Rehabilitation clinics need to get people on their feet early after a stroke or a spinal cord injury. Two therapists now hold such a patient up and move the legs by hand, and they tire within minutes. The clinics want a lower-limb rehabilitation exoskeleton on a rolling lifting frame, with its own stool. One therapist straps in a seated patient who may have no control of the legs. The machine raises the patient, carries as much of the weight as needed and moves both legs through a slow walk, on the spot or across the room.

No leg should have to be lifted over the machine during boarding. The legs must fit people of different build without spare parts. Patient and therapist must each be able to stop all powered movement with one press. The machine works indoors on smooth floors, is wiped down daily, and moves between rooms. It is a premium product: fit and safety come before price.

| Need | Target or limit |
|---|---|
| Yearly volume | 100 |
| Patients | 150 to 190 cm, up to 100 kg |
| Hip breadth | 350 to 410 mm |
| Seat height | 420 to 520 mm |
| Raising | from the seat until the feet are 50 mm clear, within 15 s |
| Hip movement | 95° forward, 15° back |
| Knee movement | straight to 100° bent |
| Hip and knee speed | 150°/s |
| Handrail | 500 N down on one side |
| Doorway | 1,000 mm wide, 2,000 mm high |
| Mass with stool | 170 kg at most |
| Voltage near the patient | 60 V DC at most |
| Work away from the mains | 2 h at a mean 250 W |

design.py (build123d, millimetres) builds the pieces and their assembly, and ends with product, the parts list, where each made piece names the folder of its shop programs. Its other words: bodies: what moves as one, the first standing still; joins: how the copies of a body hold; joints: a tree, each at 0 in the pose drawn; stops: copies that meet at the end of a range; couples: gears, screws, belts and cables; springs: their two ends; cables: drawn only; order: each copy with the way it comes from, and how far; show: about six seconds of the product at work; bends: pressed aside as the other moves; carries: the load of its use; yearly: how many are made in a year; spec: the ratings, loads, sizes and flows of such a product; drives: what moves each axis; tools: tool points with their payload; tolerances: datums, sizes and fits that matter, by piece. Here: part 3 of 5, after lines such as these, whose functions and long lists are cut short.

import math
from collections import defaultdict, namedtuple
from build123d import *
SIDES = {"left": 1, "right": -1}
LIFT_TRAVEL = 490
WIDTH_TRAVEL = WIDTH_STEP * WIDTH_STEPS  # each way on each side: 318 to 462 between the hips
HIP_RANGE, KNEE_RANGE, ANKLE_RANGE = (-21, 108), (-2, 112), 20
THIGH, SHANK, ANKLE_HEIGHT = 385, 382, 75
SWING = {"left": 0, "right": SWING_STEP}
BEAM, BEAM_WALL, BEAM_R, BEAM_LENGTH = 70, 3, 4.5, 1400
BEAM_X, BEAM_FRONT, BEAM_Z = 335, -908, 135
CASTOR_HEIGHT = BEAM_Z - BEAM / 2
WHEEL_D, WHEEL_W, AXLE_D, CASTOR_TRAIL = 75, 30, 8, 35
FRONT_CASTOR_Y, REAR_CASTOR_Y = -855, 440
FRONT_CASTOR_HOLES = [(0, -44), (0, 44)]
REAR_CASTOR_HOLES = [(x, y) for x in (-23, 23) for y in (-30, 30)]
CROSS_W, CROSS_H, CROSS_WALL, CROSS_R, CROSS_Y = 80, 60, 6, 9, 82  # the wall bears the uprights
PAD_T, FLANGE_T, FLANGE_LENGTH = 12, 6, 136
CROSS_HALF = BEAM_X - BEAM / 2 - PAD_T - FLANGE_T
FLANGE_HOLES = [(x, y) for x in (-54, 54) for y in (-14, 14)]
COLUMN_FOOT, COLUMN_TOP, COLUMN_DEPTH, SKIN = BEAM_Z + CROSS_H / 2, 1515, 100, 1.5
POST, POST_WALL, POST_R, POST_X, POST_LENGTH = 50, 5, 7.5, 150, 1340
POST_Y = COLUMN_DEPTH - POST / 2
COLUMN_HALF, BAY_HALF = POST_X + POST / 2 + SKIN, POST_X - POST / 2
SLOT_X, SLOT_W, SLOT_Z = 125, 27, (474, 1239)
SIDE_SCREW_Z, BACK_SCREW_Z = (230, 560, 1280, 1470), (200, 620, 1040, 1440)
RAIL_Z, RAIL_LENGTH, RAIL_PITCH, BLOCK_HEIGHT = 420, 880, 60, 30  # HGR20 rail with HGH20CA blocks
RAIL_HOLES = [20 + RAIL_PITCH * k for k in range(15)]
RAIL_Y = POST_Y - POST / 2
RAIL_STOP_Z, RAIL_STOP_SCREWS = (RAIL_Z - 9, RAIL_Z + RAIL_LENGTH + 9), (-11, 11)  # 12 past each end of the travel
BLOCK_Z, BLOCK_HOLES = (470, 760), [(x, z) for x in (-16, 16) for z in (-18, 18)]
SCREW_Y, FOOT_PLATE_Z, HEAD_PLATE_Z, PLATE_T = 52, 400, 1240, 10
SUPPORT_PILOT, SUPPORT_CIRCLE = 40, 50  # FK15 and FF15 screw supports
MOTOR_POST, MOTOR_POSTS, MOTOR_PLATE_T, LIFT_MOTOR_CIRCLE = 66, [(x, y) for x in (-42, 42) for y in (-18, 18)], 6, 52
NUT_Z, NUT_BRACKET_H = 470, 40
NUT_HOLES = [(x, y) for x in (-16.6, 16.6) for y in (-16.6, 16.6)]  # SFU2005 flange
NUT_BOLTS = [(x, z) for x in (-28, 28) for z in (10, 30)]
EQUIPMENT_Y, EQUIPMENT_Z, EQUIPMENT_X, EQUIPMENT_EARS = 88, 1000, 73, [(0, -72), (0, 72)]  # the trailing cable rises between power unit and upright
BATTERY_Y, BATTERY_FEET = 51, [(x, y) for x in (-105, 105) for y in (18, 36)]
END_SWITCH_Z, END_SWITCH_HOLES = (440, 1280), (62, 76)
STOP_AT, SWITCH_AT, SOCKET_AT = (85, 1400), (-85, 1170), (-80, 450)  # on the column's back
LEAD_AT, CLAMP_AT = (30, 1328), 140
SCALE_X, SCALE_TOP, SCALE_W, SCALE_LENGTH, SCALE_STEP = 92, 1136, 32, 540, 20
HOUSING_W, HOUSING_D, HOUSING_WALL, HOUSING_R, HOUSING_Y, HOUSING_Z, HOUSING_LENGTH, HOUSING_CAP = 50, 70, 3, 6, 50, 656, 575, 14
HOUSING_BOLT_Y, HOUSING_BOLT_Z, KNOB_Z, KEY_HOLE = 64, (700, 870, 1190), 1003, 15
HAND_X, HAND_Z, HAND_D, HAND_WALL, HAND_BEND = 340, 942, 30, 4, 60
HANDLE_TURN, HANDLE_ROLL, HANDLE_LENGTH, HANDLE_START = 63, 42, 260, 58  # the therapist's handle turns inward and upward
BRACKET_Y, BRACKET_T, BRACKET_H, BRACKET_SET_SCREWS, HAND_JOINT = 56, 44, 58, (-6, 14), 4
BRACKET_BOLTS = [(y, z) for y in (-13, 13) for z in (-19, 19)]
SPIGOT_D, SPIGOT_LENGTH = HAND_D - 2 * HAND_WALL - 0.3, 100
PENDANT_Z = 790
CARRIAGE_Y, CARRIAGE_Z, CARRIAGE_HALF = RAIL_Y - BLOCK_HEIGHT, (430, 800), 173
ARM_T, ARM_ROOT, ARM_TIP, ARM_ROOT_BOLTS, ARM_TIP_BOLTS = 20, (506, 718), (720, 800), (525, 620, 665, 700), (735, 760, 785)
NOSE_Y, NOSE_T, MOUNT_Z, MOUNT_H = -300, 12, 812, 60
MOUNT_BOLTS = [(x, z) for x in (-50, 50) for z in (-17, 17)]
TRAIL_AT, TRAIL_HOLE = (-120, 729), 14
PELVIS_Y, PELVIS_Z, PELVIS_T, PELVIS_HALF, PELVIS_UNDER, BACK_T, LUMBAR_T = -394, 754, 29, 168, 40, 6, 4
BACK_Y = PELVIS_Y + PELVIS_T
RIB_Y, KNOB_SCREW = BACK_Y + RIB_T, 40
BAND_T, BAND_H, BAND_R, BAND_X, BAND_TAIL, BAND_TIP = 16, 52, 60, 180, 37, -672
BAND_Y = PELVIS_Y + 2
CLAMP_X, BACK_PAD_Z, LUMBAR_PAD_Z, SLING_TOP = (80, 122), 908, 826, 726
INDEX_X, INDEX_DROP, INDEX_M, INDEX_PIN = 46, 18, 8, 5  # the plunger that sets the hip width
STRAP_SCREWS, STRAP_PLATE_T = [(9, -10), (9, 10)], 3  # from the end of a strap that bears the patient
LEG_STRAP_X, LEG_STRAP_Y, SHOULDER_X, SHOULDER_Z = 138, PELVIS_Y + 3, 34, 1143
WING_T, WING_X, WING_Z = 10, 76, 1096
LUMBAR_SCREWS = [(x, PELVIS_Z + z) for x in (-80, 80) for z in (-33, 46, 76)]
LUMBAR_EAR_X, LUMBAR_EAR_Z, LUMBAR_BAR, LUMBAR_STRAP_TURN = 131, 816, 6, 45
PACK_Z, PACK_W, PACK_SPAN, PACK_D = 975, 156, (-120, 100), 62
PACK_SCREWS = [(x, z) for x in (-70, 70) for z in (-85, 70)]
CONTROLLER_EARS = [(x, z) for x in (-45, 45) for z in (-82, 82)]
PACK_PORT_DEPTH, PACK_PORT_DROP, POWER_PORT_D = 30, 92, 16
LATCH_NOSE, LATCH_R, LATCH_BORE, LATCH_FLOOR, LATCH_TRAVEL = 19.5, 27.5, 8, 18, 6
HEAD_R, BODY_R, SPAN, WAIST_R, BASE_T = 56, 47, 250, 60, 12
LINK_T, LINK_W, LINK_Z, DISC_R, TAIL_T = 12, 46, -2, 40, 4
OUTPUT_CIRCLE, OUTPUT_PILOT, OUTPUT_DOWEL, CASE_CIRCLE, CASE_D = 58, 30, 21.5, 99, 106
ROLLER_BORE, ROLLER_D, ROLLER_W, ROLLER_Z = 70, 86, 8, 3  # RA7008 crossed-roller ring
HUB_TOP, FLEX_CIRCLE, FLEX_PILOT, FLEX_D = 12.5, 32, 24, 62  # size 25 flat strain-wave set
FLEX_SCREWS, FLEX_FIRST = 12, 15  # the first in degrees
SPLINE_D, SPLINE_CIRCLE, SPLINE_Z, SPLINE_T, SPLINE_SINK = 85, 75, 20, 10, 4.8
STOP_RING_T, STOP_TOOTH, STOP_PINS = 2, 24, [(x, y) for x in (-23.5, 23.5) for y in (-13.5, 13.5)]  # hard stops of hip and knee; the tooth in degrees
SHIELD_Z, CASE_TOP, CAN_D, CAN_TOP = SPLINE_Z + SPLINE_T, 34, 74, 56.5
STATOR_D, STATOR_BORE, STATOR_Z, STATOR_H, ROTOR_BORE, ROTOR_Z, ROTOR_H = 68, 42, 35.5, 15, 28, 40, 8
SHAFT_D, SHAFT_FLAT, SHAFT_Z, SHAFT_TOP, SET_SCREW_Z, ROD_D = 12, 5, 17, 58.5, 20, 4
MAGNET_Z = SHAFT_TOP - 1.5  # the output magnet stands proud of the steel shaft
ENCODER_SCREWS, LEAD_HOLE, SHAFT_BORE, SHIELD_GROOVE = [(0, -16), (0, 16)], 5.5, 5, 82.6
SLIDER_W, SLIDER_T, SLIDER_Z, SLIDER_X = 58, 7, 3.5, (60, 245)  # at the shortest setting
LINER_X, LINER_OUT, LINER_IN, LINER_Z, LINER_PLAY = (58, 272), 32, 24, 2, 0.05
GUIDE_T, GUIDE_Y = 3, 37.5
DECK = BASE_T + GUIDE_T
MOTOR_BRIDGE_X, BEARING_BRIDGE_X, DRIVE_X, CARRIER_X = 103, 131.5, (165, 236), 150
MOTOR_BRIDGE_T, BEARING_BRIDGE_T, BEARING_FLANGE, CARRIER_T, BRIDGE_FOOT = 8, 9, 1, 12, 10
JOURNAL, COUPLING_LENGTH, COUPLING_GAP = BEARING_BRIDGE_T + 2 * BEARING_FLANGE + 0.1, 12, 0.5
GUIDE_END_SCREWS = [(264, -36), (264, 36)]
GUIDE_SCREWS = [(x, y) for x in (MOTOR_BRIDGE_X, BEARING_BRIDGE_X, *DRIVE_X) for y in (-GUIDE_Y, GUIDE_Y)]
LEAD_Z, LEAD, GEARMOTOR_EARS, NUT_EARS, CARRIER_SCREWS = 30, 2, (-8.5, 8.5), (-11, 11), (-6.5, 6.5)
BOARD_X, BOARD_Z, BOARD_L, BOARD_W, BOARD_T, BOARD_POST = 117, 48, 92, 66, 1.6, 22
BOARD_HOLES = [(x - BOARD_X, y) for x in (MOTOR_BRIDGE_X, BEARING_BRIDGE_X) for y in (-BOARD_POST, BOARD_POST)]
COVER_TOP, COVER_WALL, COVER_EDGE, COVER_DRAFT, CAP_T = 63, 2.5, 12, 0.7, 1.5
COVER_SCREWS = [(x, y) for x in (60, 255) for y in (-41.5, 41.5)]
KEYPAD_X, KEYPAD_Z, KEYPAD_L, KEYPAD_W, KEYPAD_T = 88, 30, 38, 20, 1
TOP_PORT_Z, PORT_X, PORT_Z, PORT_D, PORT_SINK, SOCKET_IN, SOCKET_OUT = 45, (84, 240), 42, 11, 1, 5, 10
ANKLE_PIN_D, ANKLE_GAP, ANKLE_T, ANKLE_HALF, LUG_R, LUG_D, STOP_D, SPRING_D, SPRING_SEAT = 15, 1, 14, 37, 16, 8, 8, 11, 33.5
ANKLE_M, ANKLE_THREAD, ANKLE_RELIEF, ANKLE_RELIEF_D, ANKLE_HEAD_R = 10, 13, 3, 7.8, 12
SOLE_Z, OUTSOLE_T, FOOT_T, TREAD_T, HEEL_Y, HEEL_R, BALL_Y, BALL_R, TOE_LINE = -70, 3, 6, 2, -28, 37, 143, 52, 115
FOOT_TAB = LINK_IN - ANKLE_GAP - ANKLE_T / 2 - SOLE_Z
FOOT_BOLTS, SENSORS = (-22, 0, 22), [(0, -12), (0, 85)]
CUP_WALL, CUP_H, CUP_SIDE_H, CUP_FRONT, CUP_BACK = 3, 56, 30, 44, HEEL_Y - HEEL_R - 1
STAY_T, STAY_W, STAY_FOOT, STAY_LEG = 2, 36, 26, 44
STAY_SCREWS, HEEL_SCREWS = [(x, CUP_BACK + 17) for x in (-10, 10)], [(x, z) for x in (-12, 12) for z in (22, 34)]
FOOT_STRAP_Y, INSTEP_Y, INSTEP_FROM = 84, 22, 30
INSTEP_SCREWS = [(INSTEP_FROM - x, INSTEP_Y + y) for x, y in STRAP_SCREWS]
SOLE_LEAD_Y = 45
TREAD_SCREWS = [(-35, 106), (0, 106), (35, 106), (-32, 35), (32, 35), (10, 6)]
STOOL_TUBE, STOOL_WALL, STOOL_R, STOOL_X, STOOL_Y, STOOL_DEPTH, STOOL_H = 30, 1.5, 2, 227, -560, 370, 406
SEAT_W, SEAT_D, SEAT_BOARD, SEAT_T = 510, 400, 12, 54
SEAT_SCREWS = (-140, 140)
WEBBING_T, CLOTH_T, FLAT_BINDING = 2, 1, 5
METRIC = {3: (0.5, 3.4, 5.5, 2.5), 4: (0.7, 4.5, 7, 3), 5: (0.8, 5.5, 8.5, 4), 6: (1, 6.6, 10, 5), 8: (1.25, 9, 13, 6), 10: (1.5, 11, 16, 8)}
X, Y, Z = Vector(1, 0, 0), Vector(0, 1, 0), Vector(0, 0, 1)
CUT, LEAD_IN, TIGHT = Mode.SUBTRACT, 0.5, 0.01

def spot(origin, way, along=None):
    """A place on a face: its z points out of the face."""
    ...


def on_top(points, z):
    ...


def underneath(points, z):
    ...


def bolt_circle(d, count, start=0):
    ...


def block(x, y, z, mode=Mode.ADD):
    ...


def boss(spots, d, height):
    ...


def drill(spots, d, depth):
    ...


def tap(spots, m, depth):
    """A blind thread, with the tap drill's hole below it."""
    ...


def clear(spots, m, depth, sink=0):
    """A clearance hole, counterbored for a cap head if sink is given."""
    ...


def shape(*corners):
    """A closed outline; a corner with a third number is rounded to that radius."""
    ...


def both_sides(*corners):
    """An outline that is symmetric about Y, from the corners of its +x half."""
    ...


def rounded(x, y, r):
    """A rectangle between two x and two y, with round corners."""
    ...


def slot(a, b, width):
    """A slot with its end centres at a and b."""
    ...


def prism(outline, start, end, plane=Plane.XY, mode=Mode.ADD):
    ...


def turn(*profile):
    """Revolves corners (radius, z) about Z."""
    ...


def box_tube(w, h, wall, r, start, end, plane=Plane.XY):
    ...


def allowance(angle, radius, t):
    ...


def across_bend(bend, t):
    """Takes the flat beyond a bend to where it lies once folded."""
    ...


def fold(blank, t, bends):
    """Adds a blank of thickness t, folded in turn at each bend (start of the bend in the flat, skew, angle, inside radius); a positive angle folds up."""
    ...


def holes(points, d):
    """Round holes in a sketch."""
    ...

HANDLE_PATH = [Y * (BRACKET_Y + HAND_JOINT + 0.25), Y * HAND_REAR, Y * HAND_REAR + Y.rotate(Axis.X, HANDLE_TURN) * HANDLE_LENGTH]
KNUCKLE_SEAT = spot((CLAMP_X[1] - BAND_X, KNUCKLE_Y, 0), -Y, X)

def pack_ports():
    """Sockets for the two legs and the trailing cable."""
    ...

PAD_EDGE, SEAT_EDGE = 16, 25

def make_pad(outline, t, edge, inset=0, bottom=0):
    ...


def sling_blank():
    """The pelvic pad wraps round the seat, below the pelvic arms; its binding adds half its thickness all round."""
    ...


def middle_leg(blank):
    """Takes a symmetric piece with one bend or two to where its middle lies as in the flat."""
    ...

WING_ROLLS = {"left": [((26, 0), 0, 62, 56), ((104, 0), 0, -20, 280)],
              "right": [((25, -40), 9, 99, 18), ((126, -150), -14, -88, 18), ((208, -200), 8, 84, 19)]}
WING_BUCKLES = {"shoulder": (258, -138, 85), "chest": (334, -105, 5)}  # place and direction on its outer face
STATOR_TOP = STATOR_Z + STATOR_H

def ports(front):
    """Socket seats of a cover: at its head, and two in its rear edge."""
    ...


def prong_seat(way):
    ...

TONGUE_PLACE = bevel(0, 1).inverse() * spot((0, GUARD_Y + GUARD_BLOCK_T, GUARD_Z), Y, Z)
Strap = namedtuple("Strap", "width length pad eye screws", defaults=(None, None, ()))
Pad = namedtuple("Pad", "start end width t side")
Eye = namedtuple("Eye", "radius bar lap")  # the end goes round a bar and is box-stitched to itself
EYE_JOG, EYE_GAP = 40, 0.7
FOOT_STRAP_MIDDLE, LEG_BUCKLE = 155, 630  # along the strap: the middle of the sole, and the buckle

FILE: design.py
# Left and right are cut alike, for patients of 150 to 190 cm and up to 100 kg
STRAPS = {
    "Shoulder strap": Strap(38, 540, Pad(26, 330, 45, 5, 1), screws=STRAP_SCREWS),  # back plate, over the shoulder, to the buckle on the vest
    "Chest strap": Strap(38, 520),  # with vest and back plate it closes round 850 to 1250
    "Lumbar strap": Strap(50, 140, eye=Eye(3.6, 3, 12)),
    "Waist belt": Strap(50, 700, Pad(8, 700, 58, 5, 1), Eye(5.7, 4, 14)),  # right upright, across belly or pelvis, through the left upright and back on itself
    "Leg strap": Strap(38, 960, Pad(150, 580, 48, 4, 1), screws=STRAP_SCREWS),  # pelvic beam, under the seat, up the groin, through the upright's tab and back into its buckle
    "Thigh strap": Strap(50, 460, Pad(6, 460, 62, 5, 1), Eye(3.7, 3, 16)),
    "Thigh flap": Strap(65, 202, Pad(36, 297, 86, 5, 1), screws=STRAP_SCREWS),
    "Calf strap": Strap(38, 470, Pad(70, 470, 40, 4, -1), Eye(3.2, 3, 10)),  # outer slot of the guard, round the calf, through the inner slot and back on itself
    "Foot strap": Strap(50, 400, Pad(210, 400, 50, 4, 1), Eye(2.5, 3, 25)),  # from its ring under the foot plate, over the shoe, through the ring and back on itself
    "Instep strap": Strap(38, 300, Pad(76, 200, 38, 3, 1), screws=STRAP_SCREWS),  # over the instep, through the ankle bracket's window and back on itself
    "Buckle tab": Strap(38, 30, eye=Eye(2.5, 3, 18)),
}

# How each hangs when undone: after each straight run a roll (run, skew, angle, inside radius)
DRAPES = {
    "Shoulder strap left": [(28, 0, 4, 80), (27, -39, -67, 12), (32, 13, -27, 61), (36, 15, -21, 57), (38, -44, 56, 25), (38, 3, 26, 29), (24, 35, 131, 10), (23, 3, -144, 15)],
    "Shoulder strap right": [(28, 1, 6, 57), (25, 37, 80, 26), (47, -42, 86, 34), (43, 30, -74, 29), (41, -40, -117, 11), (31, 10, 45, 17)],
    "Chest strap": [(41, 0, 8, 42), (31, 53, 131, 34)],
    "Lumbar strap left": [(23, 0, 56, 13), (12, 0, -128, 15), (14, 0, 74, 12)],
    "Lumbar strap right": [(28, -11, -42, 29), (18, 21, 77, 26)],
    "Waist belt lower": [(51, -37, -103, 8), (89, 52, -178, 8), (33, 43, 61, 29), (24, 24, 117, 37), (53, -41, -53, 56)],
    "Waist belt upper": [(58, 47, -94, 15), (8, 46, -66, 32), (30, 32, -15, 50), (235, -2, 47, 115), (20, -6, -52, 59)],
    "Leg strap": [(19, 0, 90, 6), (150, 0, -180, 4), (140, 0, 180, 9), (140, 0, -180, 9), (140, 0, 180, 4), (135, 0, -180, 4)],
    "Thigh strap left": [(47, 36, -90, 35), (29, 3, 7, 140), (33, -36, -15, 110), (55, 14, -62, 115)],
    "Thigh strap right": [(29, -6, -27, 49), (13, -16, -65, 74), (18, 3, -21, 95), (34, -37, 60, 110)],
    "Thigh flap left": [(43, 5, 89, 11), (19, 21, 81, 18), (17, 32, -108, 20)],
    "Thigh flap right": [(39, 0, 107, 11), (26, -23, -19, 135), (134, 13, -4, 185)],
    "Calf strap left lower": [(18, 0, -37, 21), (65, 43, -119, 16), (34, -7, -49, 36), (31, 40, 45, 35), (48, -34, -120, 30)],
    "Calf strap left upper": [(27, 27, -49, 21), (49, 47, -95, 24), (25, 11, -13, 100), (29, -41, -30, 200), (11, -34, -42, 74)],
    "Calf strap right lower": [(18, -4, -70, 39), (20, -34, -141, 15), (31, 26, -25, 105), (27, -12, 20, 90), (6, -12, 133, 48)],
    "Calf strap right upper": [(26, -24, -63, 20), (26, 14, 70, 18), (21, -23, -185, 14), (5, -23, -8, 56), (24, 18, 72, 37), (19, -16, -39, 80)],
    "Foot strap left": [(96, 0, 87, 6), (106, 0, 16, 20), (14, -19, -52, 21), (11, -26, 34, 38)],
    "Foot strap right": [(96, 0, 80, 6), (111, -10, 46, 13), (12, -5, -157, 52)],
    "Instep strap left": [(140, 0, 180, 12), (50, 0, 180, 7)],
    "Instep strap right": [(82, -9, 39, 60), (94, 35, 29, 45)],
}


def cut_of(name):
    return next(cut for kind, cut in STRAPS.items() if name.startswith(kind))


def eye_rolls(eye):
    if not eye:
        return []
    jog = math.radians(EYE_JOG)
    slant = (2 * eye.radius - EYE_GAP - 3 * WEBBING_T * (1 - math.cos(jog))) / math.sin(jog)
    return [(eye.lap, 0, EYE_JOG, WEBBING_T), (slant, 0, -EYE_JOG, WEBBING_T), (eye.bar, 0, -180, eye.radius)]


def webbing_rolls(name):
    """Where the webbing begins in the flat, and its bends; x = 0 is the end of its eye."""
    eye = eye_rolls(cut_of(name).eye)
    first = x = -sum(run + allowance(angle, radius, WEBBING_T) for run, _, angle, radius in eye)
    bends = []
    for run, skew, angle, radius in eye + DRAPES.get(name, []):
        bends.append(((x + run, 0), skew, angle, radius))
        x += run + allowance(angle, radius, WEBBING_T) / math.cos(math.radians(skew))
    return first, bends


def on_blank(t, bends, x, y=0):
    """The place of a point of the flat that lies between two rolls."""
    place = Location()
    for bend in bends:
        if (Vector(x, y) - Vector(*bend[0])).dot(X.rotate(Axis.Z, bend[1])) <= 0:
            break
        place *= across_bend(bend, t)
    return place * Pos(x, y)


def on_strap(name, x):
    return on_blank(WEBBING_T, webbing_rolls(name)[1], x)


def by_eye(name):
    """Takes a strap to where its eye lies round Y, and it leaves along X."""
    return Pos(0, 0, cut_of(name).eye.radius) * on_strap(name, 0).inverse()


def strap_blank(name):
    cut, (first, bends) = cut_of(name), webbing_rolls(name)
    half, corner = cut.width / 2, cut.width / 3 if cut.pad and cut.pad.end == cut.length else 3
    with BuildSketch() as blank:
        add(shape((first, -half), (cut.length, -half, corner), (cut.length, half, corner), (first, half)))
        if cut.screws:
            holes(cut.screws, METRIC[4][1])
    return blank.sketch, WEBBING_T, [bend for bend in bends if bend[0][0] < cut.length]


def pad_blank(name):
    """A straight strip that lies on the webbing through all its rolls."""
    pad, shift, bends = cut_of(name).pad, Vector(), []
    for start, skew, angle, radius in webbing_rolls(name)[1]:
        if pad.start < start[0] < pad.end:
            own = radius - pad.t if angle * pad.side > 0 else radius + WEBBING_T
            bends.append(((start[0] + shift.X, shift.Y), skew, angle, own))
            shift += X.rotate(Axis.Z, skew) * (allowance(angle, own, pad.t) - allowance(angle, radius, WEBBING_T))
    half, corner, end = pad.width / 2, min(pad.width / 3, 18), pad.end + shift.X
    return shape((pad.start, -half, 6), (end, shift.Y - half, corner), (end, shift.Y + half, corner), (pad.start, half, 6)), pad.t, bends


def ring_pad_blank():
    return rounded((2, 86), (-30, 30), 10), 4, []


def pad_seat(name):
    pad = cut_of(name).pad
    return on_strap(name, pad.start) * Pos(-pad.start, 0, WEBBING_T if pad.side > 0 else -pad.t)


def make_strap_plate():
    with BuildPart() as plate:
        prism(rounded((2, 16), (-18, 18), 4), 0, STRAP_PLATE_T)
        clear(on_top(STRAP_SCREWS, STRAP_PLATE_T), 4, STRAP_PLATE_T)
    return plate.part

BUCKLE_H, BUCKLE_GATE, BUCKLE_GATE_Z = 16, 24, 11


def make_buckle():
    """The tab goes round the bar on Y; the strap runs along X through the gate, where the cam grips it."""
    half, low = STRAPS["Buckle tab"].width / 2 + 2, -STRAPS["Buckle tab"].eye.radius - WEBBING_T
    with BuildPart() as buckle:
        prism(rounded((-6, 34), (-half - 4, half + 4), 5), low + 0.5, low + BUCKLE_H)
        fillet(buckle.edges().group_by(Axis.Z)[-1], 2)
        block((-6, BUCKLE_GATE - 9), (-half, half), (low, BUCKLE_H), CUT)
        block((0, 34), (-half, half), (low + BUCKLE_GATE_Z - 1.2, low + BUCKLE_GATE_Z + 1.2), CUT)
        boss([spot((0, -half, 0), Y)], 5, 2 * half)
    return buckle.part


def make_strap_ring():
    with BuildPart() as ring:
        with BuildLine() as wire:
            FilletPolyline((0, -30), (20, -30), (20, 30), (0, 30), radius=4, close=True)
        with BuildSketch(Plane(wire.line @ 0, z_dir=wire.line % 0)):
            Circle(1.5)
        sweep()
    return ring.part


# ================================================================ Ankle and foot
def make_ankle_bracket():
    """X down from the ankle axis; the springs lie in the face toward the ankle bar, z = 0."""
    foot = ANKLE_HEIGHT - OUTSOLE_T - FOOT_T
    with BuildPart() as bracket:
        prism(shape((foot, -ANKLE_HALF), (foot, ANKLE_HALF), (4, ANKLE_HALF, 20), (-24, 14, 14), (-24, -14, 14), (4, -ANKLE_HALF, 20)), -ANKLE_T, 0)
        prism(rounded((LUG_R - 6.5, LUG_R + 6.5), (-SPRING_SEAT, SPRING_SEAT), 2), -SPRING_D - 0.5, 0, mode=CUT)
        prism(rounded((29, foot - 18), (-22, 22), 8), -ANKLE_T, 0, mode=CUT)
        reach = ANKLE_RANGE - math.degrees(0.25 / LUG_R)
        with BuildSketch():
            SlotArc(Edge.make_circle(LUG_R, start_angle=180 - reach, end_angle=180 + reach), STOP_D + 0.5)
        extrude(amount=-6, mode=CUT)
        drill([Location()], ANKLE_M, ANKLE_T)
        tap([spot((foot, y, -ANKLE_T / 2), X) for y in FOOT_BOLTS], 5, 10)
    return bracket.part


ANKLE_PIN_PROFILE = [(0, -ANKLE_THREAD), (ANKLE_M / 2 - 1, -ANKLE_THREAD), (ANKLE_M / 2, 1 - ANKLE_THREAD), (ANKLE_M / 2, -ANKLE_RELIEF), (ANKLE_RELIEF_D / 2, -ANKLE_RELIEF), (ANKLE_RELIEF_D / 2, 0),
                     (ANKLE_PIN_D / 2 - 0.02, 0), (ANKLE_PIN_D / 2 - 0.02, LINK_T + ANKLE_GAP + 0.1),
                     (ANKLE_HEAD_R, LINK_T + ANKLE_GAP + 0.1), (ANKLE_HEAD_R, 16.5), (ANKLE_HEAD_R - 0.5, 17), (0, 17)]


def make_ankle_pin():
    with BuildPart() as pin:
        turn(*ANKLE_PIN_PROFILE)
        block((-ANKLE_HEAD_R, ANKLE_HEAD_R), (-1.6, 1.6), (15, 17), CUT)
    return pin.part


def sole_outline(y0, y1, inset=0):
    """The sole between two lines across it: X outward, Y forward from the ankle."""
    a = math.asin((BALL_R - HEEL_R) / (BALL_Y - HEEL_Y))
    with BuildSketch() as outline:
        for y, r in ((HEEL_Y, HEEL_R), (BALL_Y, BALL_R)):
            with Locations((0, y)):
                Circle(r - inset)
        add(both_sides(*[((r - inset) * math.cos(a), y - (r - inset) * math.sin(a)) for y, r in ((HEEL_Y, HEEL_R), (BALL_Y, BALL_R))]))
        add(both_sides((80, y0), (80, y1)), mode=Mode.INTERSECT)
    return outline.sketch


def make_foot_plate():
    """The right foot's. Straps and heel stay lie in recesses of its underside."""
    with BuildPart() as plate:
        prism(sole_outline(-100, TOE_LINE), 0, FOOT_T)
        prism(shape((0, -ANKLE_HALF - 4), (FOOT_TAB + 7, -ANKLE_HALF - 4, 4), (FOOT_TAB + 7, ANKLE_HALF + 2, 4), (0, ANKLE_HALF + 60)), 0, FOOT_T)
        clear(on_top([(FOOT_TAB, y) for y in FOOT_BOLTS], FOOT_T), 5, FOOT_T)
        drill(on_top(STAY_SCREWS + TREAD_SCREWS, FOOT_T), 3, FOOT_T)
        drill(on_top(INSTEP_SCREWS, FOOT_T), 4, FOOT_T)
        drill(on_top(SENSORS, FOOT_T), 20, 1)  # force sensors and the grooves for their leads
        prism(slot(*SENSORS, 5), FOOT_T - 1, FOOT_T, mode=CUT)
        prism(slot((0, SOLE_LEAD_Y), (60, SOLE_LEAD_Y), 5), FOOT_T - 1, FOOT_T, mode=CUT)
        for kind, y, end in (("Foot strap", FOOT_STRAP_Y, 70), ("Instep strap", INSTEP_Y, INSTEP_FROM + 4)):
            half = STRAPS[kind].width / 2 + 1
            prism(rounded((-70, end), (y - half, y + half), 4.5), 0, WEBBING_T, mode=CUT)
        prism(rounded((-STAY_W / 2 - 1, STAY_W / 2 + 1), (-80, CUP_BACK + STAY_T + STAY_FOOT + 2), 4.5), 0, STAY_T, mode=CUT)
        block((-STAY_W, STAY_W), (-80, CUP_BACK + STAY_T), (0, FOOT_T), CUT)
    return plate.part


def make_outsole():
    with BuildPart() as sole:
        prism(sole_outline(-100, 250), 0, OUTSOLE_T)
        drill(on_top(INSTEP_SCREWS + STAY_SCREWS, OUTSOLE_T), 9, OUTSOLE_T)  # room for screw heads
    return sole.part


def make_tread():
    with BuildPart() as tread:
        prism(sole_outline(-100, TOE_LINE, inset=2 * CUP_WALL + 0.5), 0, TREAD_T)
        clear(on_top(TREAD_SCREWS, TREAD_T), 3, TREAD_T)
    return tread.part


def make_toe_cap():
    with BuildPart() as toe:
        prism(sole_outline(TOE_LINE + 1, 250), 0, FOOT_T + TREAD_T)
    return toe.part


def make_heel_cup():
    """A wall on the rim of the foot plate: high behind the heel, with long low sides, and a flat land at the back for the stay."""
    rim, room = sole_outline(-100, CUP_FRONT), sole_outline(-100, CUP_FRONT + 1, inset=CUP_WALL)
    half = FOOT_TAB - ANKLE_T / 2 - 0.5  # between the ankle brackets of either foot
    with BuildPart() as cup:
        prism(rim, 0, CUP_H)
        prism(rounded((-STAY_W / 2 - 6, STAY_W / 2 + 6), (CUP_BACK, HEEL_Y), 6), 0, STAY_LEG)
        block((-half, half), (CUP_BACK, CUP_FRONT), (0, CUP_H), Mode.INTERSECT)
        prism(room & rounded((CUP_WALL - half, half - CUP_WALL), (-100, 100), 1), 0, CUP_H, mode=CUT)
        prism(shape((-80, 0), (CUP_FRONT - 1, 0), (CUP_FRONT - 6, CUP_SIDE_H - 12, 14), (HEEL_Y - 6, CUP_SIDE_H + 4, 14), (HEEL_Y - 16, CUP_H, 12), (-80, CUP_H)), -60, 60, Plane.YZ, Mode.INTERSECT)
        clear(heel_screws(-10), 3, 20, 10)
    return cup.part


def heel_screws(depth=0):
    """Seats of the four screws in the cup's back."""
    return [spot((x, CUP_BACK + CUP_WALL + 0.5 - depth, z), Y) for x, z in HEEL_SCREWS]


def heel_stay_blank():
    """X runs back under the heel and up behind the cup."""
    return rounded((0, STAY_FOOT + allowance(90, STAY_T, STAY_T) + STAY_LEG), (-STAY_W / 2, STAY_W / 2), 4), STAY_T, [((STAY_FOOT, 0), 0, 90, STAY_T)]


STAY_SEAT = spot((0, CUP_BACK + STAY_T + STAY_FOOT, 0), Z, -Y)


def make_heel_stay():
    with BuildPart() as stay:
        fold(*heel_stay_blank())
        clear([STAY_SEAT.inverse() * s for s in underneath(STAY_SCREWS, 0)], 3, STAY_T)
        drill([STAY_SEAT.inverse() * Pos(0, 0, FOOT_T) * s for s in heel_screws()], 3, 10)
    return stay.part


# ================================================================ Stool
def make_stool_tube(length):
    """One side of a mitred frame; +X is the frame's outside."""
    half, t = length / 2, STOOL_TUBE / 2
    with BuildPart() as tube:
        box_tube(STOOL_TUBE, STOOL_TUBE, STOOL_WALL, STOOL_R, -half, half)
        prism(shape((t + 1, -half - 1), (t + 1, half + 1), (-t - 1, half - STOOL_TUBE - 1), (-t - 1, STOOL_TUBE + 1 - half)), -STOOL_TUBE, STOOL_TUBE, Plane.XZ, Mode.INTERSECT)
    return tube.part


def make_stool_rail():
    half = STOOL_X - STOOL_TUBE / 2
    with BuildPart() as rail:
        box_tube(STOOL_TUBE, STOOL_TUBE, STOOL_WALL, STOOL_R, -half, half, Plane.YZ)
        clear(on_top([(x, 0) for x in SEAT_SCREWS], STOOL_TUBE / 2), 4, STOOL_WALL)
        drill(underneath([(x, 0) for x in SEAT_SCREWS], -STOOL_TUBE / 2), 10, STOOL_WALL)  # for the driver
    return rail.part


SEAT_HOLES = [(x, way * (STOOL_DEPTH - STOOL_TUBE) / 2) for x in SEAT_SCREWS for way in (-1, 1)]


def seat_outline():
    return rounded((-SEAT_W / 2, SEAT_W / 2), (-SEAT_D / 2, SEAT_D / 2), 32)


def make_seat_board():
    with BuildPart() as board:
        prism(seat_outline(), 0, SEAT_BOARD)
        drill(on_top(SEAT_HOLES, SEAT_BOARD), 3, SEAT_BOARD)
    return board.part


def make_seat_cushion():
    return make_pad(seat_outline(), SEAT_T, SEAT_EDGE)


# ================================================================ Where each copy lies, what it moves with, and the order in which it goes in
places, bodies = defaultdict(list), defaultdict(list, frame=[])
joins, joints, couples, drives, stops, springs, cables = [], [], [], [], [], [], []


def xyz(vector):
    return [round(v, 6) + 0.0 for v in Vector(vector)]


def point(frame, *at):
    return xyz((frame * Pos(*at)).position)


def heading(frame, way):
    return xyz((frame * Pos(Vector(way).normalized())).position - frame.position)


def join(how, base, *copies):
    joins.extend([copy, base, how] for copy in copies)


class Bench:
    """A sub-assembly; places and ways in are given in its frame."""

    def __init__(self, name, body, frame=Location()):
        self.name, self.body, self.frame, self.steps = name, body, frame, []

    def copy(self, piece, place, body=None):
        places[piece].append(self.frame * place)
        name = f"{piece}-{len(places[piece])}"
        bodies[body or self.body].append(name)
        return name

    def step(self, names, way, travel):
        self.steps.append({"put": names, **({"from": heading(self.frame, way), "travel": travel} if self.steps else {})})
        return names

    def put(self, piece, place=Location(), way=Z, travel=80, body=None):
        return self.step([self.copy(piece, place, body)], way, travel)[0]

    def put_all(self, piece, spots, way=Z, travel=80, body=None):
        return self.step([self.copy(piece, place, body) for place in spots], way, travel)

    def unit(self, parts, way=Z, travel=80):
        """The parts of one bought unit, each as (piece, place, body)."""
        return self.step([self.copy(*part) for part in parts], way, travel)

    def screw(self, piece, spots, sink=0, body=None, travel=35):
        return self.put_all(piece, [place * Pos(0, 0, -sink) for place in spots], spots[0].z_axis.direction, travel, body)

    def take(self, other, way=Z, travel=120):
        first = not self.steps
        self.steps += [{"group": other.name, "steps": other.steps}, {"put": ["@" + other.name], **({} if first else {"from": heading(self.frame, way), "travel": travel})}]


def joint(name, kind, on, moves, frame, axis=Z, **words):
    joints.append({"name": name, "type": kind, "on": on, "moves": moves, "at": point(frame, 0, 0, 0), "axis": heading(frame, axis), **words})


def cable(d, *runs, finish="black rubber"):
    """Each run is (body, frame, points); the cable passes each point in the mean direction of the straight lines before and after it."""
    knots = [(body, Vector(point(frame, *at))) for body, frame, points in runs for at in points]
    ways = [(b - a).normalized() for (_, a), (_, b) in zip(knots, knots[1:])]
    cables.append({"d": d, "finish": finish, "through": [[body, xyz(at), xyz((a + b).normalized())] for (body, at), a, b in zip(knots, [ways[0], *ways], [*ways, ways[-1]])]})


def facing(x, y, z):
    """An upright plate's place: X across, Y up, Z forward."""
    return spot((x, y, z), -Y, X)


def backing(x, y, z):
    return spot((x, y, z), Y, -X)


def lay(bench, piece, place, how="threaded"):
    copy = bench.copy(piece, place)
    bench.steps.append({"put": [copy], "in_place": how})
    return copy


def sew_binding(bench, name, place, onto):
    join("sew", onto, lay(bench, f"{name} binding", place, "wound"))


def cement_binding(bench, name, place, onto):
    """For a pad that is too thick to pass under the needle."""
    join("glue", onto, lay(bench, f"{name} binding", place, "wound"))


def sew_pad(bench, name, place, strap):
    """Pad and binding are sewn on flat, and are threaded in with their webbing."""
    if cut_of(name).pad:
        pad = lay(bench, f"{name} pad", place * pad_seat(name))
        join("sew", strap, pad)
        sew_binding(bench, name, place * pad_seat(name), pad)


def sew_buckle(bench, place, onto, way=None):
    """A cam buckle comes on a short loop of webbing, which is stitched on."""
    seat = place * Pos(0, 0, STRAPS["Buckle tab"].eye.radius + WEBBING_T)
    _, tab = bench.unit([("Buckle", seat), ("Buckle tab", seat * Rot(0, 180, 0) * by_eye("Buckle tab"))], way or place.z_axis.direction, 50)
    join("sew", onto, tab)


def put_cushion(bench, name, place, plate, travel=80):
    """Its backing holds on hook tape that is bonded to the plate, and peels off for washing and to reach the screws."""
    aside = Bench(f"{name.lower()} {len(places[name]) + 1}", bench.body, bench.frame * place)
    foam, cover, cloth = aside.put(name), aside.put(f"{name} cover"), aside.put(f"{name} backing", way=-Z)
    join("sew", cloth, cover)
    join("glue", cloth, foam, plate)
    bench.take(aside, place.z_axis.direction, travel)


def screw_strap(bench, name, place):
    """A strap that bears the patient is clamped under a plate."""
    strap = lay(bench, name, place)
    bench.put("Strap plate", place * Pos(0, 0, WEBBING_T), place.z_axis.direction, 15)
    bench.screw("Button screw M4x10", [place * s for s in on_top(STRAP_SCREWS, WEBBING_T + STRAP_PLATE_T)])
    sew_pad(bench, name, place, strap)
    return strap


def thread_strap(bench, name, place, through):
    strap = lay(bench, name, place)
    join("tie", through, strap)  # looped through and stitched to itself
    sew_pad(bench, name, place, strap)
    return strap


WORLD = Location()
SHELF = facing(0, EQUIPMENT_Y + 3, EQUIPMENT_Z)
FEET_CLEAR = {"lift": 200}  # the feet are off the floor and the thighs off the stool


def build_beam(name, side):
    bench = Bench(f"{name} beam", "frame", Pos(side * BEAM_X, 0, 0))
    beam = bench.put("Base beam", Pos(0, BEAM_FRONT, BEAM_Z))
    join("weld", beam, bench.put("Beam pad", spot((-side * BEAM / 2, CROSS_Y, BEAM_Z), -side * X, Y), -side * X))  # MIG fillets, as all welds of the frame
    join("press", beam, bench.put("Beam plug", facing(0, BEAM_FRONT, BEAM_Z), -Y), bench.put("Beam plug", backing(0, BEAM_FRONT + BEAM_LENGTH, BEAM_Z), Y))
    front, rear = Pos(0, FRONT_CASTOR_Y, CASTOR_HEIGHT), Pos(0, REAR_CASTOR_Y, CASTOR_HEIGHT)
    front_axle, rear_axle = spot((0, FRONT_CASTOR_Y, WHEEL_D / 2), X), spot((CASTOR_TRAIL, REAR_CASTOR_Y, WHEEL_D / 2), Y)
    seats = [*[front * s for s in underneath(FRONT_CASTOR_HOLES, 0)], *[rear * s for s in underneath(REAR_CASTOR_HOLES, 0)]]
    join("crimp", beam, *bench.screw("Rivet nut M6", seats))
    bench.unit([("Front castor fork", front, None), ("Front wheel", front_axle, f"{name} front wheel")], -Z)
    bench.screw("Cap screw M6x16", [front * s for s in underneath(FRONT_CASTOR_HOLES, -5)])
    bench.unit([("Castor plate", rear, None), ("Castor fork", rear, f"{name} castor"), ("Rear wheel", rear_axle, f"{name} rear wheel")], -Z)
    bench.screw("Cap screw M6x16", [rear * s for s in underneath(REAR_CASTOR_HOLES, -5)])
    joint(f"{name} front wheel", "hinge", "frame", f"{name} front wheel", bench.frame * front_axle)
    joint(f"{name} castor", "hinge", "frame", f"{name} castor", bench.frame * rear * Pos(0, 0, -13))
    joint(f"{name} rear wheel", "hinge", f"{name} castor", f"{name} rear wheel", bench.frame * rear_axle)
    return bench


def build_column(bench):
    cross = bench.put("Cross member", Pos(0, CROSS_Y, BEAM_Z))
    posts = []
    for name, side in SIDES.items():
        posts.append(bench.put(f"Upright {name}", Pos(side * POST_X, POST_Y, COLUMN_FOOT)))
        join("weld", cross, posts[-1], bench.put("Cross flange", spot((side * CROSS_HALF, CROSS_Y, BEAM_Z), side * X, Y), side * X))
    join("weld", cross, bench.put("Floor plate", Pos(0, BATTERY_Y, COLUMN_FOOT), -Y, 130))
    plates = bench.put_all("Screw plate", [Pos(0, SCREW_Y, z) for z in (FOOT_PLATE_Z, HEAD_PLATE_Z)], -Y, 130)
    plates = [*plates, bench.put("Equipment plate", SHELF, Y)]
    for post in posts:
        join("weld", post, *plates)
    for post, (name, side) in zip(posts, SIDES.items()):
        join("crimp", post, *bench.screw("Rivet nut M8", [spot((side * (POST_X + POST / 2), HOUSING_BOLT_Y, z), side * X) for z in HOUSING_BOLT_Z]))
        bench.take(build_beam(name, side), side * X)
        bench.screw("Cap screw M10x16", [spot((side * CROSS_HALF, CROSS_Y + y, BEAM_Z + z), -side * X) for y, z in FLANGE_HOLES])
        bench.put("Rail", Pos(side * POST_X, RAIL_Y, RAIL_Z), -Y)
        bench.screw("Cap screw M5x16", [facing(side * POST_X, RAIL_Y - 9, RAIL_Z + z) for z in RAIL_HOLES])
        bench.put_all("Rail block", [Pos(side * POST_X, RAIL_Y, z) for z in BLOCK_Z], Z, 1120, "carriage")
        bench.put_all("Rail stop", [facing(side * POST_X, RAIL_Y, z) for z in RAIL_STOP_Z], -Y)
        bench.screw("Cap screw M5x16", [facing(side * POST_X + x, RAIL_Y - PLATE_T, z) for z in RAIL_STOP_Z for x in RAIL_STOP_SCREWS])

    # Ball screw, hanging from the upper plate, and its gearmotor
    axis, top = Pos(0, SCREW_Y, 0), HEAD_PLATE_Z + PLATE_T
    spindle = Bench("ball screw", "carriage", axis)
    screw, nut = spindle.unit([("Ball screw", Pos(0, 0, FOOT_PLATE_Z), "lift screw"), ("Ball nut", Pos(0, 0, NUT_Z), None)])
    spindle.put("Nut bracket", Pos(0, 0, NUT_Z), Z, 850)
    spindle.screw("Cap screw M6x20", underneath(NUT_HOLES, NUT_Z - 10))
    bench.take(spindle, -Y)
    for piece, place, way in (("Fixed support", axis * Pos(0, 0, top), Z), ("Floating support", axis * spot((0, 0, FOOT_PLATE_Z), -Z), -Z)):
        bench.put(piece, place, way)
        bench.screw("Cap screw M5x16", [place * s for s in on_top(bolt_circle(SUPPORT_CIRCLE, 4, 45), 7)])
    coupling = bench.put("Lift coupling", axis * Pos(0, 0, top + 26), body="lift screw")
    bench.put_all("Motor post", [axis * Pos(x, y, top) for x, y in MOTOR_POSTS])
    head = Bench("lift motor", "frame", axis * Pos(0, 0, top + MOTOR_POST))
    head.put("Motor plate")
    motor = head.unit([("Lift motor", Pos(0, 0, MOTOR_PLATE_T), None), ("Lift motor shaft", Pos(0, 0, MOTOR_PLATE_T), "lift screw")])
    head.screw("Cap screw M5x16", underneath(bolt_circle(LIFT_MOTOR_CIRCLE, 4, 45), 0))
    bench.take(head, Z, 250)
    bench.screw("Cap screw M6x80", [head.frame * s for s in on_top(MOTOR_POSTS, MOTOR_PLATE_T)], travel=300)
    join("clamp", coupling, screw, motor[1])
    # A leg that is swung open would rise into the handrail, so it is closed first
    joint("lift", "slide", "frame", "carriage", Pos(POST_X, RAIL_Y - 10, BLOCK_Z[0]), range=[0, LIFT_TRAVEL], after={"right latch": LATCH_TRAVEL, "right hip swing": -SWING["right"]})
    joint("lift screw", "hinge", "frame", "lift screw", axis * Pos(0, 0, top))
    couples.append({"follows": "lift screw", "drive": "lift", "ratio": -360 / 5, "between": [screw, nut], "unit": True})
    # 0.64 N m x 5 x 0.95 x 0.9 on a lead of 5 mm; 3,000 rpm
    drives.append({"joint": "lift", "by": motor, "rated": 3400, "peak": 6800, "speed": 50, "brake": True})

    for z in END_SWITCH_Z:  # each senses the flank of a rail block, 3 away
        place = spot((BAY_HALF, 0, z), -X, Z)
        bench.put("End switch", place, -Y)
        bench.screw("Cap screw M3x12", [place * s for s in on_top([(0, y) for y in END_SWITCH_HOLES], 8)])

    join("glue", posts[1], bench.put("Cable clamp", facing(-CLAMP_AT, RAIL_Y, LEAD_AT[1]), -Y))

    carriage, face = Bench("carriage", "carriage"), CARRIAGE_Y - PLATE_T
    saddle = carriage.put("Carriage plate", facing(0, CARRIAGE_Y, CARRIAGE_Z[0]))
    join("press", saddle, carriage.put("Trailing cable grommet", backing(TRAIL_AT[0], CARRIAGE_Y, TRAIL_AT[1]), Y))
    carriage.put_all("Carriage arm", [spot((side * SLOT_X, face, ARM_ROOT[0]), -X, -Y) for side in (-1, 1)], -Y)
    carriage.screw("Cap screw M8x25", [backing(side * SLOT_X, CARRIAGE_Y, z) for side in (-1, 1) for z in ARM_ROOT_BOLTS])
    bench.take(carriage, -Y)
    seats = [facing(side * POST_X + x, face, level + z) for side in (-1, 1) for level in BLOCK_Z for x, z in BLOCK_HOLES]
    bench.screw("Washer M5", seats, body="carriage")
    bench.screw("Cap screw M5x16", seats, -1, "carriage")
    bench.screw("Cap screw M6x20", [facing(x, face, NUT_Z + z) for x, z in NUT_BOLTS], body="carriage")


def close_column(bench):
    cover = bench.put("Column cover", spot((SKIN - COLUMN_HALF, COLUMN_DEPTH - 0.2, COLUMN_FOOT), -X, -Y), -Y, 420)
    # Battery, lift driver and power unit go in, and are changed, through the back
    bench.put("Battery", Pos(0, BATTERY_Y, COLUMN_FOOT + FLANGE_T), Y, 130)
    bench.screw("Cap screw M5x10", on_top([(x, BATTERY_Y + y) for x, y in BATTERY_FEET], COLUMN_FOOT + FLANGE_T + 5))
    for piece, side in (("Lift driver", 1), ("Power unit", -1)):
        place = SHELF * Pos(side * EQUIPMENT_X, 0, 3)
        bench.steps.append({"put": [bench.copy(piece, place)], "path": [[0, 0, -175], [0, 100, 0]]})
        bench.screw("Cap screw M4x8", [place * s for s in underneath(EQUIPMENT_EARS, -3)])
    back = bench.put("Back cover", spot((0, COLUMN_DEPTH, COLUMN_FOOT + 1), Y, Z), Y, 130)
    bench.screw("Button screw M4x8", [backing(side * POST_X, COLUMN_DEPTH + SKIN, z) for side in (-1, 1) for z in BACK_SCREW_Z])
    for piece, (x, z) in (("Stop button", STOP_AT), ("Main switch", SWITCH_AT), ("Charge socket", SOCKET_AT)):
        join("clamp", back, bench.put(piece, backing(x, COLUMN_DEPTH + SKIN, z), Y))  # by its own ring nut, as are all sockets
    join("glue", cover, bench.put("Height scale", facing(SCALE_X, 0, SCALE_TOP), -Y))
    join("press", cover, bench.put("Grommet", spot((-COLUMN_HALF, *LEAD_AT), -X), -X))  # grommets and beam plugs grip by ribs
    for name, side in SIDES.items():
        middle, outer = side * (COLUMN_HALF + HOUSING_W / 2), side * (COLUMN_HALF + HOUSING_W)
        wing = Bench(f"{name} handrail", "frame")
        housing = wing.put(f"Side housing {name}", Pos(middle, HOUSING_Y, HOUSING_Z))
        wing.put("Handrail bracket", spot((side * HAND_X, BRACKET_Y, HAND_Z), Y, side * X), side * X)
        wing.screw("Cap screw M8x20", [spot((outer - side * HOUSING_WALL, BRACKET_Y + y, HAND_Z + z), -side * X) for y, z in BRACKET_BOLTS], travel=80)
        hook = [spot((outer, BRACKET_Y, KNOB_Z), side * X)]
        join("crimp", housing, *wing.screw("Rivet nut M6", hook))
        wing.screw("Hook knob", hook)
        for z, way in ((HOUSING_Z + HOUSING_LENGTH, Z), (HOUSING_Z, -Z)):
            join("glue", housing, wing.put("Housing cap", spot((middle, HOUSING_Y, z), way, X), way))
        line = Pos(side * HAND_X, 0, HAND_Z)
        rail, grip = wing.put("Handrail", line, -Y), wing.copy("Grip", line)
        wing.steps.append({"put": [grip], "along": rail})
        spigot = wing.put("Handrail spigot", line * spot((0, BRACKET_Y + HAND_JOINT - SPIGOT_LENGTH / 2, 0), Y), Y)
        join("glue", rail, grip, spigot)
        roll = line * Rot(0, side * (HANDLE_ROLL - 90), 0)
        corner, tip = HANDLE_PATH[1:]
        handle = wing.put("Rear handle", roll, Y)
        join("glue", handle, spigot, wing.put("Handle sleeve", roll * spot(tip, tip - corner), heading(roll, tip - corner), 230))
        wing.screw("Set screw M6x12", [spot((side * (HAND_X + SPIGOT_D / 2 + 12), BRACKET_Y + y, HAND_Z), side * X) for y in BRACKET_SET_SCREWS])
        bench.screw("Button screw M4x8", [spot((side * COLUMN_HALF, POST_Y, z), side * X) for z in SIDE_SCREW_Z])
        bench.take(wing, side * X)
        bench.screw("Cap screw M8x20", [spot((side * (COLUMN_HALF + HOUSING_WALL), HOUSING_BOLT_Y, z), side * X) for z in HOUSING_BOLT_Z], travel=80)
        join("snap", housing, *bench.screw("Hole plug", [spot((outer, HOUSING_BOLT_Y, z), side * X) for z in HOUSING_BOLT_Z]))
    pendant = Bench("pendant", "frame", spot((outer, HOUSING_Y, PENDANT_Z), -X, -Y))
    case, magnet = pendant.put("Pendant"), pendant.put("Pendant magnet", way=-Z)
    join("glue", case, magnet)
    join("magnet", housing, magnet)
    bench.take(pendant, -X)


def build_back(bench):
    bench.put("Nose plate", facing(0, NOSE_Y + NOSE_T, MOUNT_Z), -Y, body="carriage")
    bench.screw("Cap screw M8x25", [facing(side * SLOT_X, NOSE_Y, z) for side in (-1, 1) for z in ARM_TIP_BOLTS], body="carriage")
    bench.put("Pelvis mount", facing(0, NOSE_Y, MOUNT_Z), -Y, body="carriage")
    back, pack = Bench("back", "carriage"), backing(0, BACK_Y + BACK_T, PACK_Z)
    plate = back.put("Back plate", facing(0, BACK_Y + BACK_T, MOUNT_Z))
    back.put("Controller", pack, Y)
    back.screw("Cap screw M4x8", [pack * s for s in on_top(CONTROLLER_EARS, 3)])
    shell = Bench("backpack", "carriage", pack)
    case = shell.put("Backpack")
    join("press", case, *shell.screw("Insert", underneath(PACK_SCREWS, 0)))  # all inserts are knurled and set hot
    for piece, port in zip(("Socket", "Socket", "Power socket"), pack_ports()):
        join("clamp", case, *shell.screw(piece, [port]))
        x, y, z = point(port, 0, 0, -SOCKET_IN)
        bend = [(x, y + 4, z - 13), (x, -74, z - 20)] if z > PACK_PORT_DEPTH else [(0.75 * x, y + 3, z), (0.62 * x, -74, z)]
        cable(4, ("carriage", pack, [(x, y, z), *bend]))
    back.take(shell, Y)
    back.screw("Countersunk screw M3x10", [pack * s for s in underneath(PACK_SCREWS, -BACK_T)])
    bench.take(back, -Y)
    pelvis = Bench("pelvis", "carriage")
    beam = pelvis.put("Pelvic beam", facing(0, BACK_Y, PELVIS_Z))
    for name, side in SIDES.items():
        body, corner = f"{name} pelvic arm", spot((side * BAND_X, BAND_Y, PELVIS_Z), side * Z, side * X)
        band = Bench(body, body, corner)
        arm = band.put("Pelvic arm")
        band.put("Knuckle", KNUCKLE_SEAT, Y)
        for way in (-1, 1):
            join("press", arm, band.put("Dowel 6x18", KNUCKLE_SEAT * spot((0, way * BAND_H / 2, 0), -way * Y), way * Z))
        pelvis.take(band, -Y)
        knobs = pelvis.screw("Star knob", [backing(side * x, RIB_Y, PELVIS_Z) for x in CLAMP_X], body=body)
        index = backing(side * INDEX_X, BAND_Y, PELVIS_Z - INDEX_DROP)
        plunger = pelvis.unit([("Width plunger body", index, body), ("Width plunger pin", index, f"{name} width pin")], Y)
        joint(f"{name} hip width", "slide", "carriage", body, corner * Pos(CLAMP_X[0] - BAND_X, BAND_T / 2, 0), X, range=[-WIDTH_TRAVEL, WIDTH_TRAVEL],
              holds_by=[knobs[0], beam], after={f"{name} width pin": 6, **FEET_CLEAR})
        joint(f"{name} width pin", "slide", body, f"{name} width pin", index * Pos(0, 0, BAND_T), range=[0, 6], holds_by=plunger)
        stops.extend({"joint": f"{name} hip width", "at": way * WIDTH_TRAVEL, "between": [knob, beam]} for way, knob in zip((-1, 1), knobs))
    lumbar = pelvis.put("Lumbar plate", facing(0, PELVIS_Y, PELVIS_Z), -Y)
    pelvis.screw("Countersunk screw M4x12", [facing(x, PELVIS_Y - LUMBAR_T, z) for x, z in LUMBAR_SCREWS])
    put_cushion(pelvis, "Lumbar pad", facing(0, PELVIS_Y - LUMBAR_T, LUMBAR_PAD_Z), lumbar)
    seat = facing(0, PELVIS_Y - LUMBAR_T, SLING_TOP) * middle_leg(sling_blank())
    sling = pelvis.put("Pelvic pad", seat, -Y)
    join("glue", lumbar, sling)  # on bonded hook tape
    cement_binding(pelvis, "Pelvic pad", seat, sling)
    bench.take(pelvis, -Y)
    bench.screw("Cap screw M8x90", [backing(x, NOSE_Y + NOSE_T, MOUNT_Z + z) for x, z in MOUNT_BOLTS], body="carriage", travel=110)
    harness = Bench("harness", "carriage")
    harness.steps = bench.steps
    put_cushion(harness, "Back pad", facing(0, BACK_Y, BACK_PAD_Z), plate)
    for name, side in SIDES.items():
        root = spot((side * WING_X, BACK_Y + BACK_T + WING_T / 2, WING_Z), -side * Y, side * X) * Pos(0, 0, -WING_T / 2)
        wing = lay(harness, f"Harness wing {name}", root)
        lining = lay(harness, f"Harness wing {name} lining", root)
        join("sew", wing, lining)
        sew_binding(harness, f"Harness wing {name}", root, wing)
        clamp = spot((side * WING_X, BACK_Y + BACK_T + WING_T, WING_Z - STRAP_SCREWS[0][0]), Y, Z)
        harness.put("Strap plate", clamp, Y, 15)
        harness.screw("Button screw M4x18", [clamp * s for s in on_top(STRAP_SCREWS, STRAP_PLATE_T)])
        outer = {use: root * on_blank(WING_T, WING_ROLLS[name], x, y) * Rot(0, 0, turned) * spot((0, 0, WING_T * (side < 0)), -side * Z, X) for use, (x, y, turned) in WING_BUCKLES.items()}
        sew_buckle(harness, outer["shoulder"], wing)
        if side > 0:
            sew_buckle(harness, outer["chest"], wing)
        else:
            join("sew", wing, lay(harness, "Chest strap", outer["chest"] * Pos(-STRAPS["Buckle tab"].length, 0)))
        screw_strap(harness, f"Shoulder strap {name}", spot((side * SHOULDER_X, BACK_Y + BACK_T, SHOULDER_Z), Y, side * X))
        ear = spot((side * (LUMBAR_EAR_X - LUMBAR_BAR / 2), PELVIS_Y - LUMBAR_T / 2, LUMBAR_EAR_Z), -Y, side * X) * Rot(0, -side * LUMBAR_STRAP_TURN, 0)
        join("sew", lining, thread_strap(harness, f"Lumbar strap {name}", ear * by_eye(f"Lumbar strap {name}"), lumbar))
        # Each leg strap hangs half the patient between the pelvic beam, behind the hip axis, and the upright's tab, ahead of it
        stowed = spot((side * LEG_STRAP_X, LEG_STRAP_Y, PELVIS_Z - PELVIS_UNDER), -Z, Y)
        sew_buckle(harness, stowed * on_strap("Leg strap", LEG_BUCKLE) * Rot(180, 0, 0), screw_strap(harness, "Leg strap", stowed), side * X)

def build_motor(name, link, frame):
    """Frameless motor with its shaft, bearings, seals and the gear's wave generator."""
    body = f"{name} rotor"
    rotor = Bench(f"{name} rotor", body, frame)
    shaft, magnets = rotor.put("Rotor shaft"), rotor.put("Rotor", Pos(0, 0, ROTOR_Z), -Z)
    join("glue", shaft, magnets)
    front, rear = (rotor.unit([("Rotor bearing inner", Pos(0, 0, z), None), ("Rotor bearing outer", Pos(0, 0, z), link)], way) for z, way in ((CASE_TOP, -Z), (STATOR_TOP, Z)))
    motor = Bench(f"{name} motor", link, frame)
    housing, stator = motor.put("Motor housing"), motor.put("Stator", Pos(0, 0, STATOR_Z), -Z)
    motor.take(rotor, -Z)
    shield = motor.put("Motor shield", way=-Z)
    join("glue", housing, stator)
    join("press", shaft, front[0], rear[0])
    join("press", housing, rear[1])
    join("press", shield, front[1], motor.put("Lip seal", Pos(0, 0, SHIELD_Z), -Z))
    motor.put("Shield O-ring", Pos(0, 0, SHIELD_Z + 2), -Z)
    generator = motor.put("Wave generator", Pos(0, 0, SHAFT_Z), -Z, body=body)
    motor.screw("Set screw M4x5", [spot((SHAFT_FLAT + 5, 0, SET_SCREW_Z), X)], body=body, travel=60)
    join("glue", shaft, motor.put("Code ring", Pos(0, 0, CAN_TOP + 0.2), body=body))
    return motor, stator, magnets, generator


def build_length_drive(name, link, slide, frame, out):
    """Slider, guide plate, lead screw and gearmotor; out is how far the slider stands from its shortest setting."""
    along, spindle, moved = (lambda x: spot((x, 0, LEAD_Z), X, Y)), f"{name} screw", Pos(out, 0, 0)
    bench = Bench(f"{name} drive", link, frame)
    bench.put("Slider", moved, body=slide)
    for side in (1, -1):
        bench.put("Liner", spot((sum(LINER_X) / 2, 0, 0), Z, side * X), side * Y)
    bench.put("Guide plate", Pos(0, 0, BASE_T))
    bench.put("Nut carrier", along(CARRIER_X + out), body=slide)
    bench.screw("Countersunk screw M4x16", underneath([(CARRIER_X + out, y) for y in CARRIER_SCREWS], SLIDER_Z), body=slide)
    seat, shoulder = along(CARRIER_X + out - CARRIER_T / 2), along(BEARING_BRIDGE_X + BEARING_BRIDGE_T / 2 + BEARING_FLANGE)
    screw, nut = bench.unit([("Lead screw", shoulder, spindle), ("Lead nut", seat, slide)], -X, 260)
    bench.screw("Cap screw M3x8", [seat * s for s in underneath([(x, 0) for x in NUT_EARS], -2)], body=slide)
    thrust = Bench(f"{name} thrust block", link, frame * along(BEARING_BRIDGE_X))
    block_copy = thrust.put("Bearing bridge")
    join("press", block_copy, *[thrust.put("Thrust bush", spot((0, 0, way * BEARING_BRIDGE_T / 2), way * Z), way * Z) for way in (1, -1)])
    bench.take(thrust, -X)
    # The patient's weight pulls on this nut; its washer is tight on the journal's end, which leaves 0.1 of end play
    for piece, depth in (("Washer M5", JOURNAL), ("Nut M5", JOURNAL + 1)):
        bench.screw(piece, [shoulder * spot((0, 0, -depth), -Z)], body=spindle)
    coupling = bench.put("Screw coupling", along(MOTOR_BRIDGE_X + MOTOR_BRIDGE_T / 2 + COUPLING_GAP), -X, body=spindle)
    geared = Bench(f"{name} gearmotor", link, frame * along(MOTOR_BRIDGE_X))
    geared.put("Motor bridge")
    motor = geared.unit([("Gearmotor", Location(), None), ("Gearmotor shaft", Location(), spindle)], -Z)
    geared.screw("Countersunk screw M3x8", on_top([(x, 0) for x in GEARMOTOR_EARS], MOTOR_BRIDGE_T / 2))
    bench.take(geared, -X)
    join("clamp", coupling, screw, motor[1])
    joint(spindle, "hinge", link, spindle, frame * along(BEARING_BRIDGE_X))
    couples.append({"follows": spindle, "drive": name, "ratio": -360 / LEAD, "between": [screw, nut], "unit": True})
    # 0.35 N m at 120 rpm on a self-locking Tr10x2, 20 % efficient with its bushes; the board limits the current, and homes the carrier on the end of its slot
    drives.append({"joint": name, "by": motor, "rated": 220, "peak": 240, "speed": 4})
    return bench


def build_module(name, length_name, parent, link, slide, hub_frame, frame, side_name, out):
    """A thigh or shank: the joint drive at its head, the length drive in its body, the boards and the cover."""
    front, output = -SIDES[side_name], frame.inverse() * hub_frame
    bench = Bench(f"{link} module", link, frame)
    base = bench.put("Link base")
    inner, outer = bench.unit([("Roller ring inner", Pos(0, 0, ROLLER_Z), parent), ("Roller ring outer", Pos(0, 0, ROLLER_Z), None)])
    hub = bench.put("Output hub", output, body=parent)
    rod = bench.put("Dowel 4x50", Pos(0, 0, MAGNET_Z - 50), body=parent)  # brings the output's angle through the hollow rotor shaft
    join("press", base, outer)
    join("press", hub, inner, rod, bench.put("Dowel 4x12", output * Pos(OUTPUT_DOWEL, 0, LINK_Z - 3.5), -Z, body=parent))
    join("glue", rod, bench.put("Output magnet", Pos(0, 0, MAGNET_Z), body=parent))
    kind, hand = ("Hip", front) if "hip" in name else ("Knee", -front)
    join("press", hub, *bench.put_all("Dowel 4x12", [output * s for s in on_top(STOP_PINS, HUB_TOP + STOP_RING_T - 12)], body=parent))
    lugs = bench.put(f"{kind} stop ring", output * spot((0, 0, HUB_TOP + STOP_RING_T / 2), hand * Z, X), body=parent)
    teeth = bench.put("Gear housing")
    # The controller ends each move a degree short of these stops
    stops.extend({"joint": name, "at": end, "between": [lugs, teeth]} for entry in joints if entry["name"] == name for end in entry["range"])
    bench.put("Felt ring", Pos(0, 0, SHAFT_Z), body=parent)  # keeps the grease out of the hollow shaft
    bench.screw("Cap screw M3x16", underneath(bolt_circle(CASE_CIRCLE, 8), 0), 3.5)
    cup = bench.put("Flexspline", output * Pos(0, 0, HUB_TOP), body=parent)
    bench.screw("Cap screw M4x10", [output * s for s in on_top(bolt_circle(FLEX_CIRCLE, FLEX_SCREWS, FLEX_FIRST), HUB_TOP + 3)], body=parent)
    bench.put("Circular spline", Pos(0, 0, SPLINE_Z))
    bench.screw("Cap screw M4x10", on_top(bolt_circle(SPLINE_CIRCLE, 6), SHIELD_Z), SPLINE_SINK)
    motor, stator, rotor, generator = build_motor(name, link, frame)
    bench.take(motor)
    bench.screw("Cap screw M3x10", on_top(bolt_circle(CASE_CIRCLE, 4, 22.5), CASE_TOP + 3))
    bench.put("Encoder", Pos(0, 0, CAN_TOP))
    bench.screw("Cap screw M3x8", on_top(ENCODER_SCREWS, CAN_TOP + 2))
    bench.take(build_length_drive(length_name, link, slide, frame, out))
    bench.screw("Cap screw M4x20", on_top(GUIDE_SCREWS[:4], DECK + BRIDGE_FOOT))
    bench.put("Servo drive", spot((sum(DRIVE_X) / 2, -GUIDE_Y, DECK), Z, -X))
    bench.screw("Cap screw M4x12", on_top([(x, -GUIDE_Y) for x in DRIVE_X], DECK + 3))
    bench.screw("Cap screw M4x10", on_top([(x, GUIDE_Y) for x in DRIVE_X] + GUIDE_END_SCREWS, DECK))
    board = Pos(BOARD_X, 0, BOARD_Z)
    bench.put("Joint board", board)
    bench.screw("Cap screw M3x6", [board * s for s in on_top(BOARD_HOLES, BOARD_T)])
    lid = Bench(f"{link} cover", link, frame)
    cover = lid.put(f"Link cover {side_name}")
    join("press", cover, *lid.screw("Insert", underneath(COVER_SCREWS, BASE_T)))
    join("glue", cover, lid.put("Cap plate", Pos(0, 0, COVER_TOP)), lid.put("Keypad", spot((KEYPAD_X, front * (BODY_R - KEYPAD_T), KEYPAD_Z), front * Y, X), front * Y))
    head, near, far = ports(front)
    inlet, spare = (head, near) if kind == "Hip" else (near, head)
    for piece, port in (("Socket", inlet), ("Socket" if kind == "Hip" else "Sole socket", far)):
        join("clamp", cover, *lid.screw(piece, [port]))
    join("snap", cover, *lid.screw("Port plug", [spare]))
    bench.take(lid)
    bench.screw("Cap screw M3x12", underneath(COVER_SCREWS, 3.5))
    bench.put("Bearing shim", Pos(0, 0, ROLLER_Z), -Z, body=parent)
    bench.put("Hub collar", way=-Z, body=parent)
    joint(f"{name} rotor", "hinge", link, f"{name} rotor", frame * Pos(0, 0, ROTOR_Z), front * Z)
    couples.append({"follows": f"{name} rotor", "drive": name, "ratio": 100, "between": [generator, cup], "unit": True})
    # 0.62 N m rated and 1.2 peak x 100 x 0.76; 2,850 rpm
    drives.append({"joint": name, "by": [stator, rotor], "rated": 47, "peak": 91, "speed": 170})
    wire_module(link, frame, front)
    return bench


def build_wishbone(name, frame):
    bench = Bench(f"{name} wishbone", f"{name} shank", frame)
    foot = bench.put("Fork foot")
    prongs = [bench.put("Fork prong", prong_seat(way), way * Y) for way in (-1, 1)]
    tongue = bench.put("Fork tongue", TONGUE_PLACE, -TONGUE_PLACE.x_axis.direction)
    for prong in prongs:
        join("weld", prong, foot, tongue)  # TIG in a jig, blended and polished
    return bench
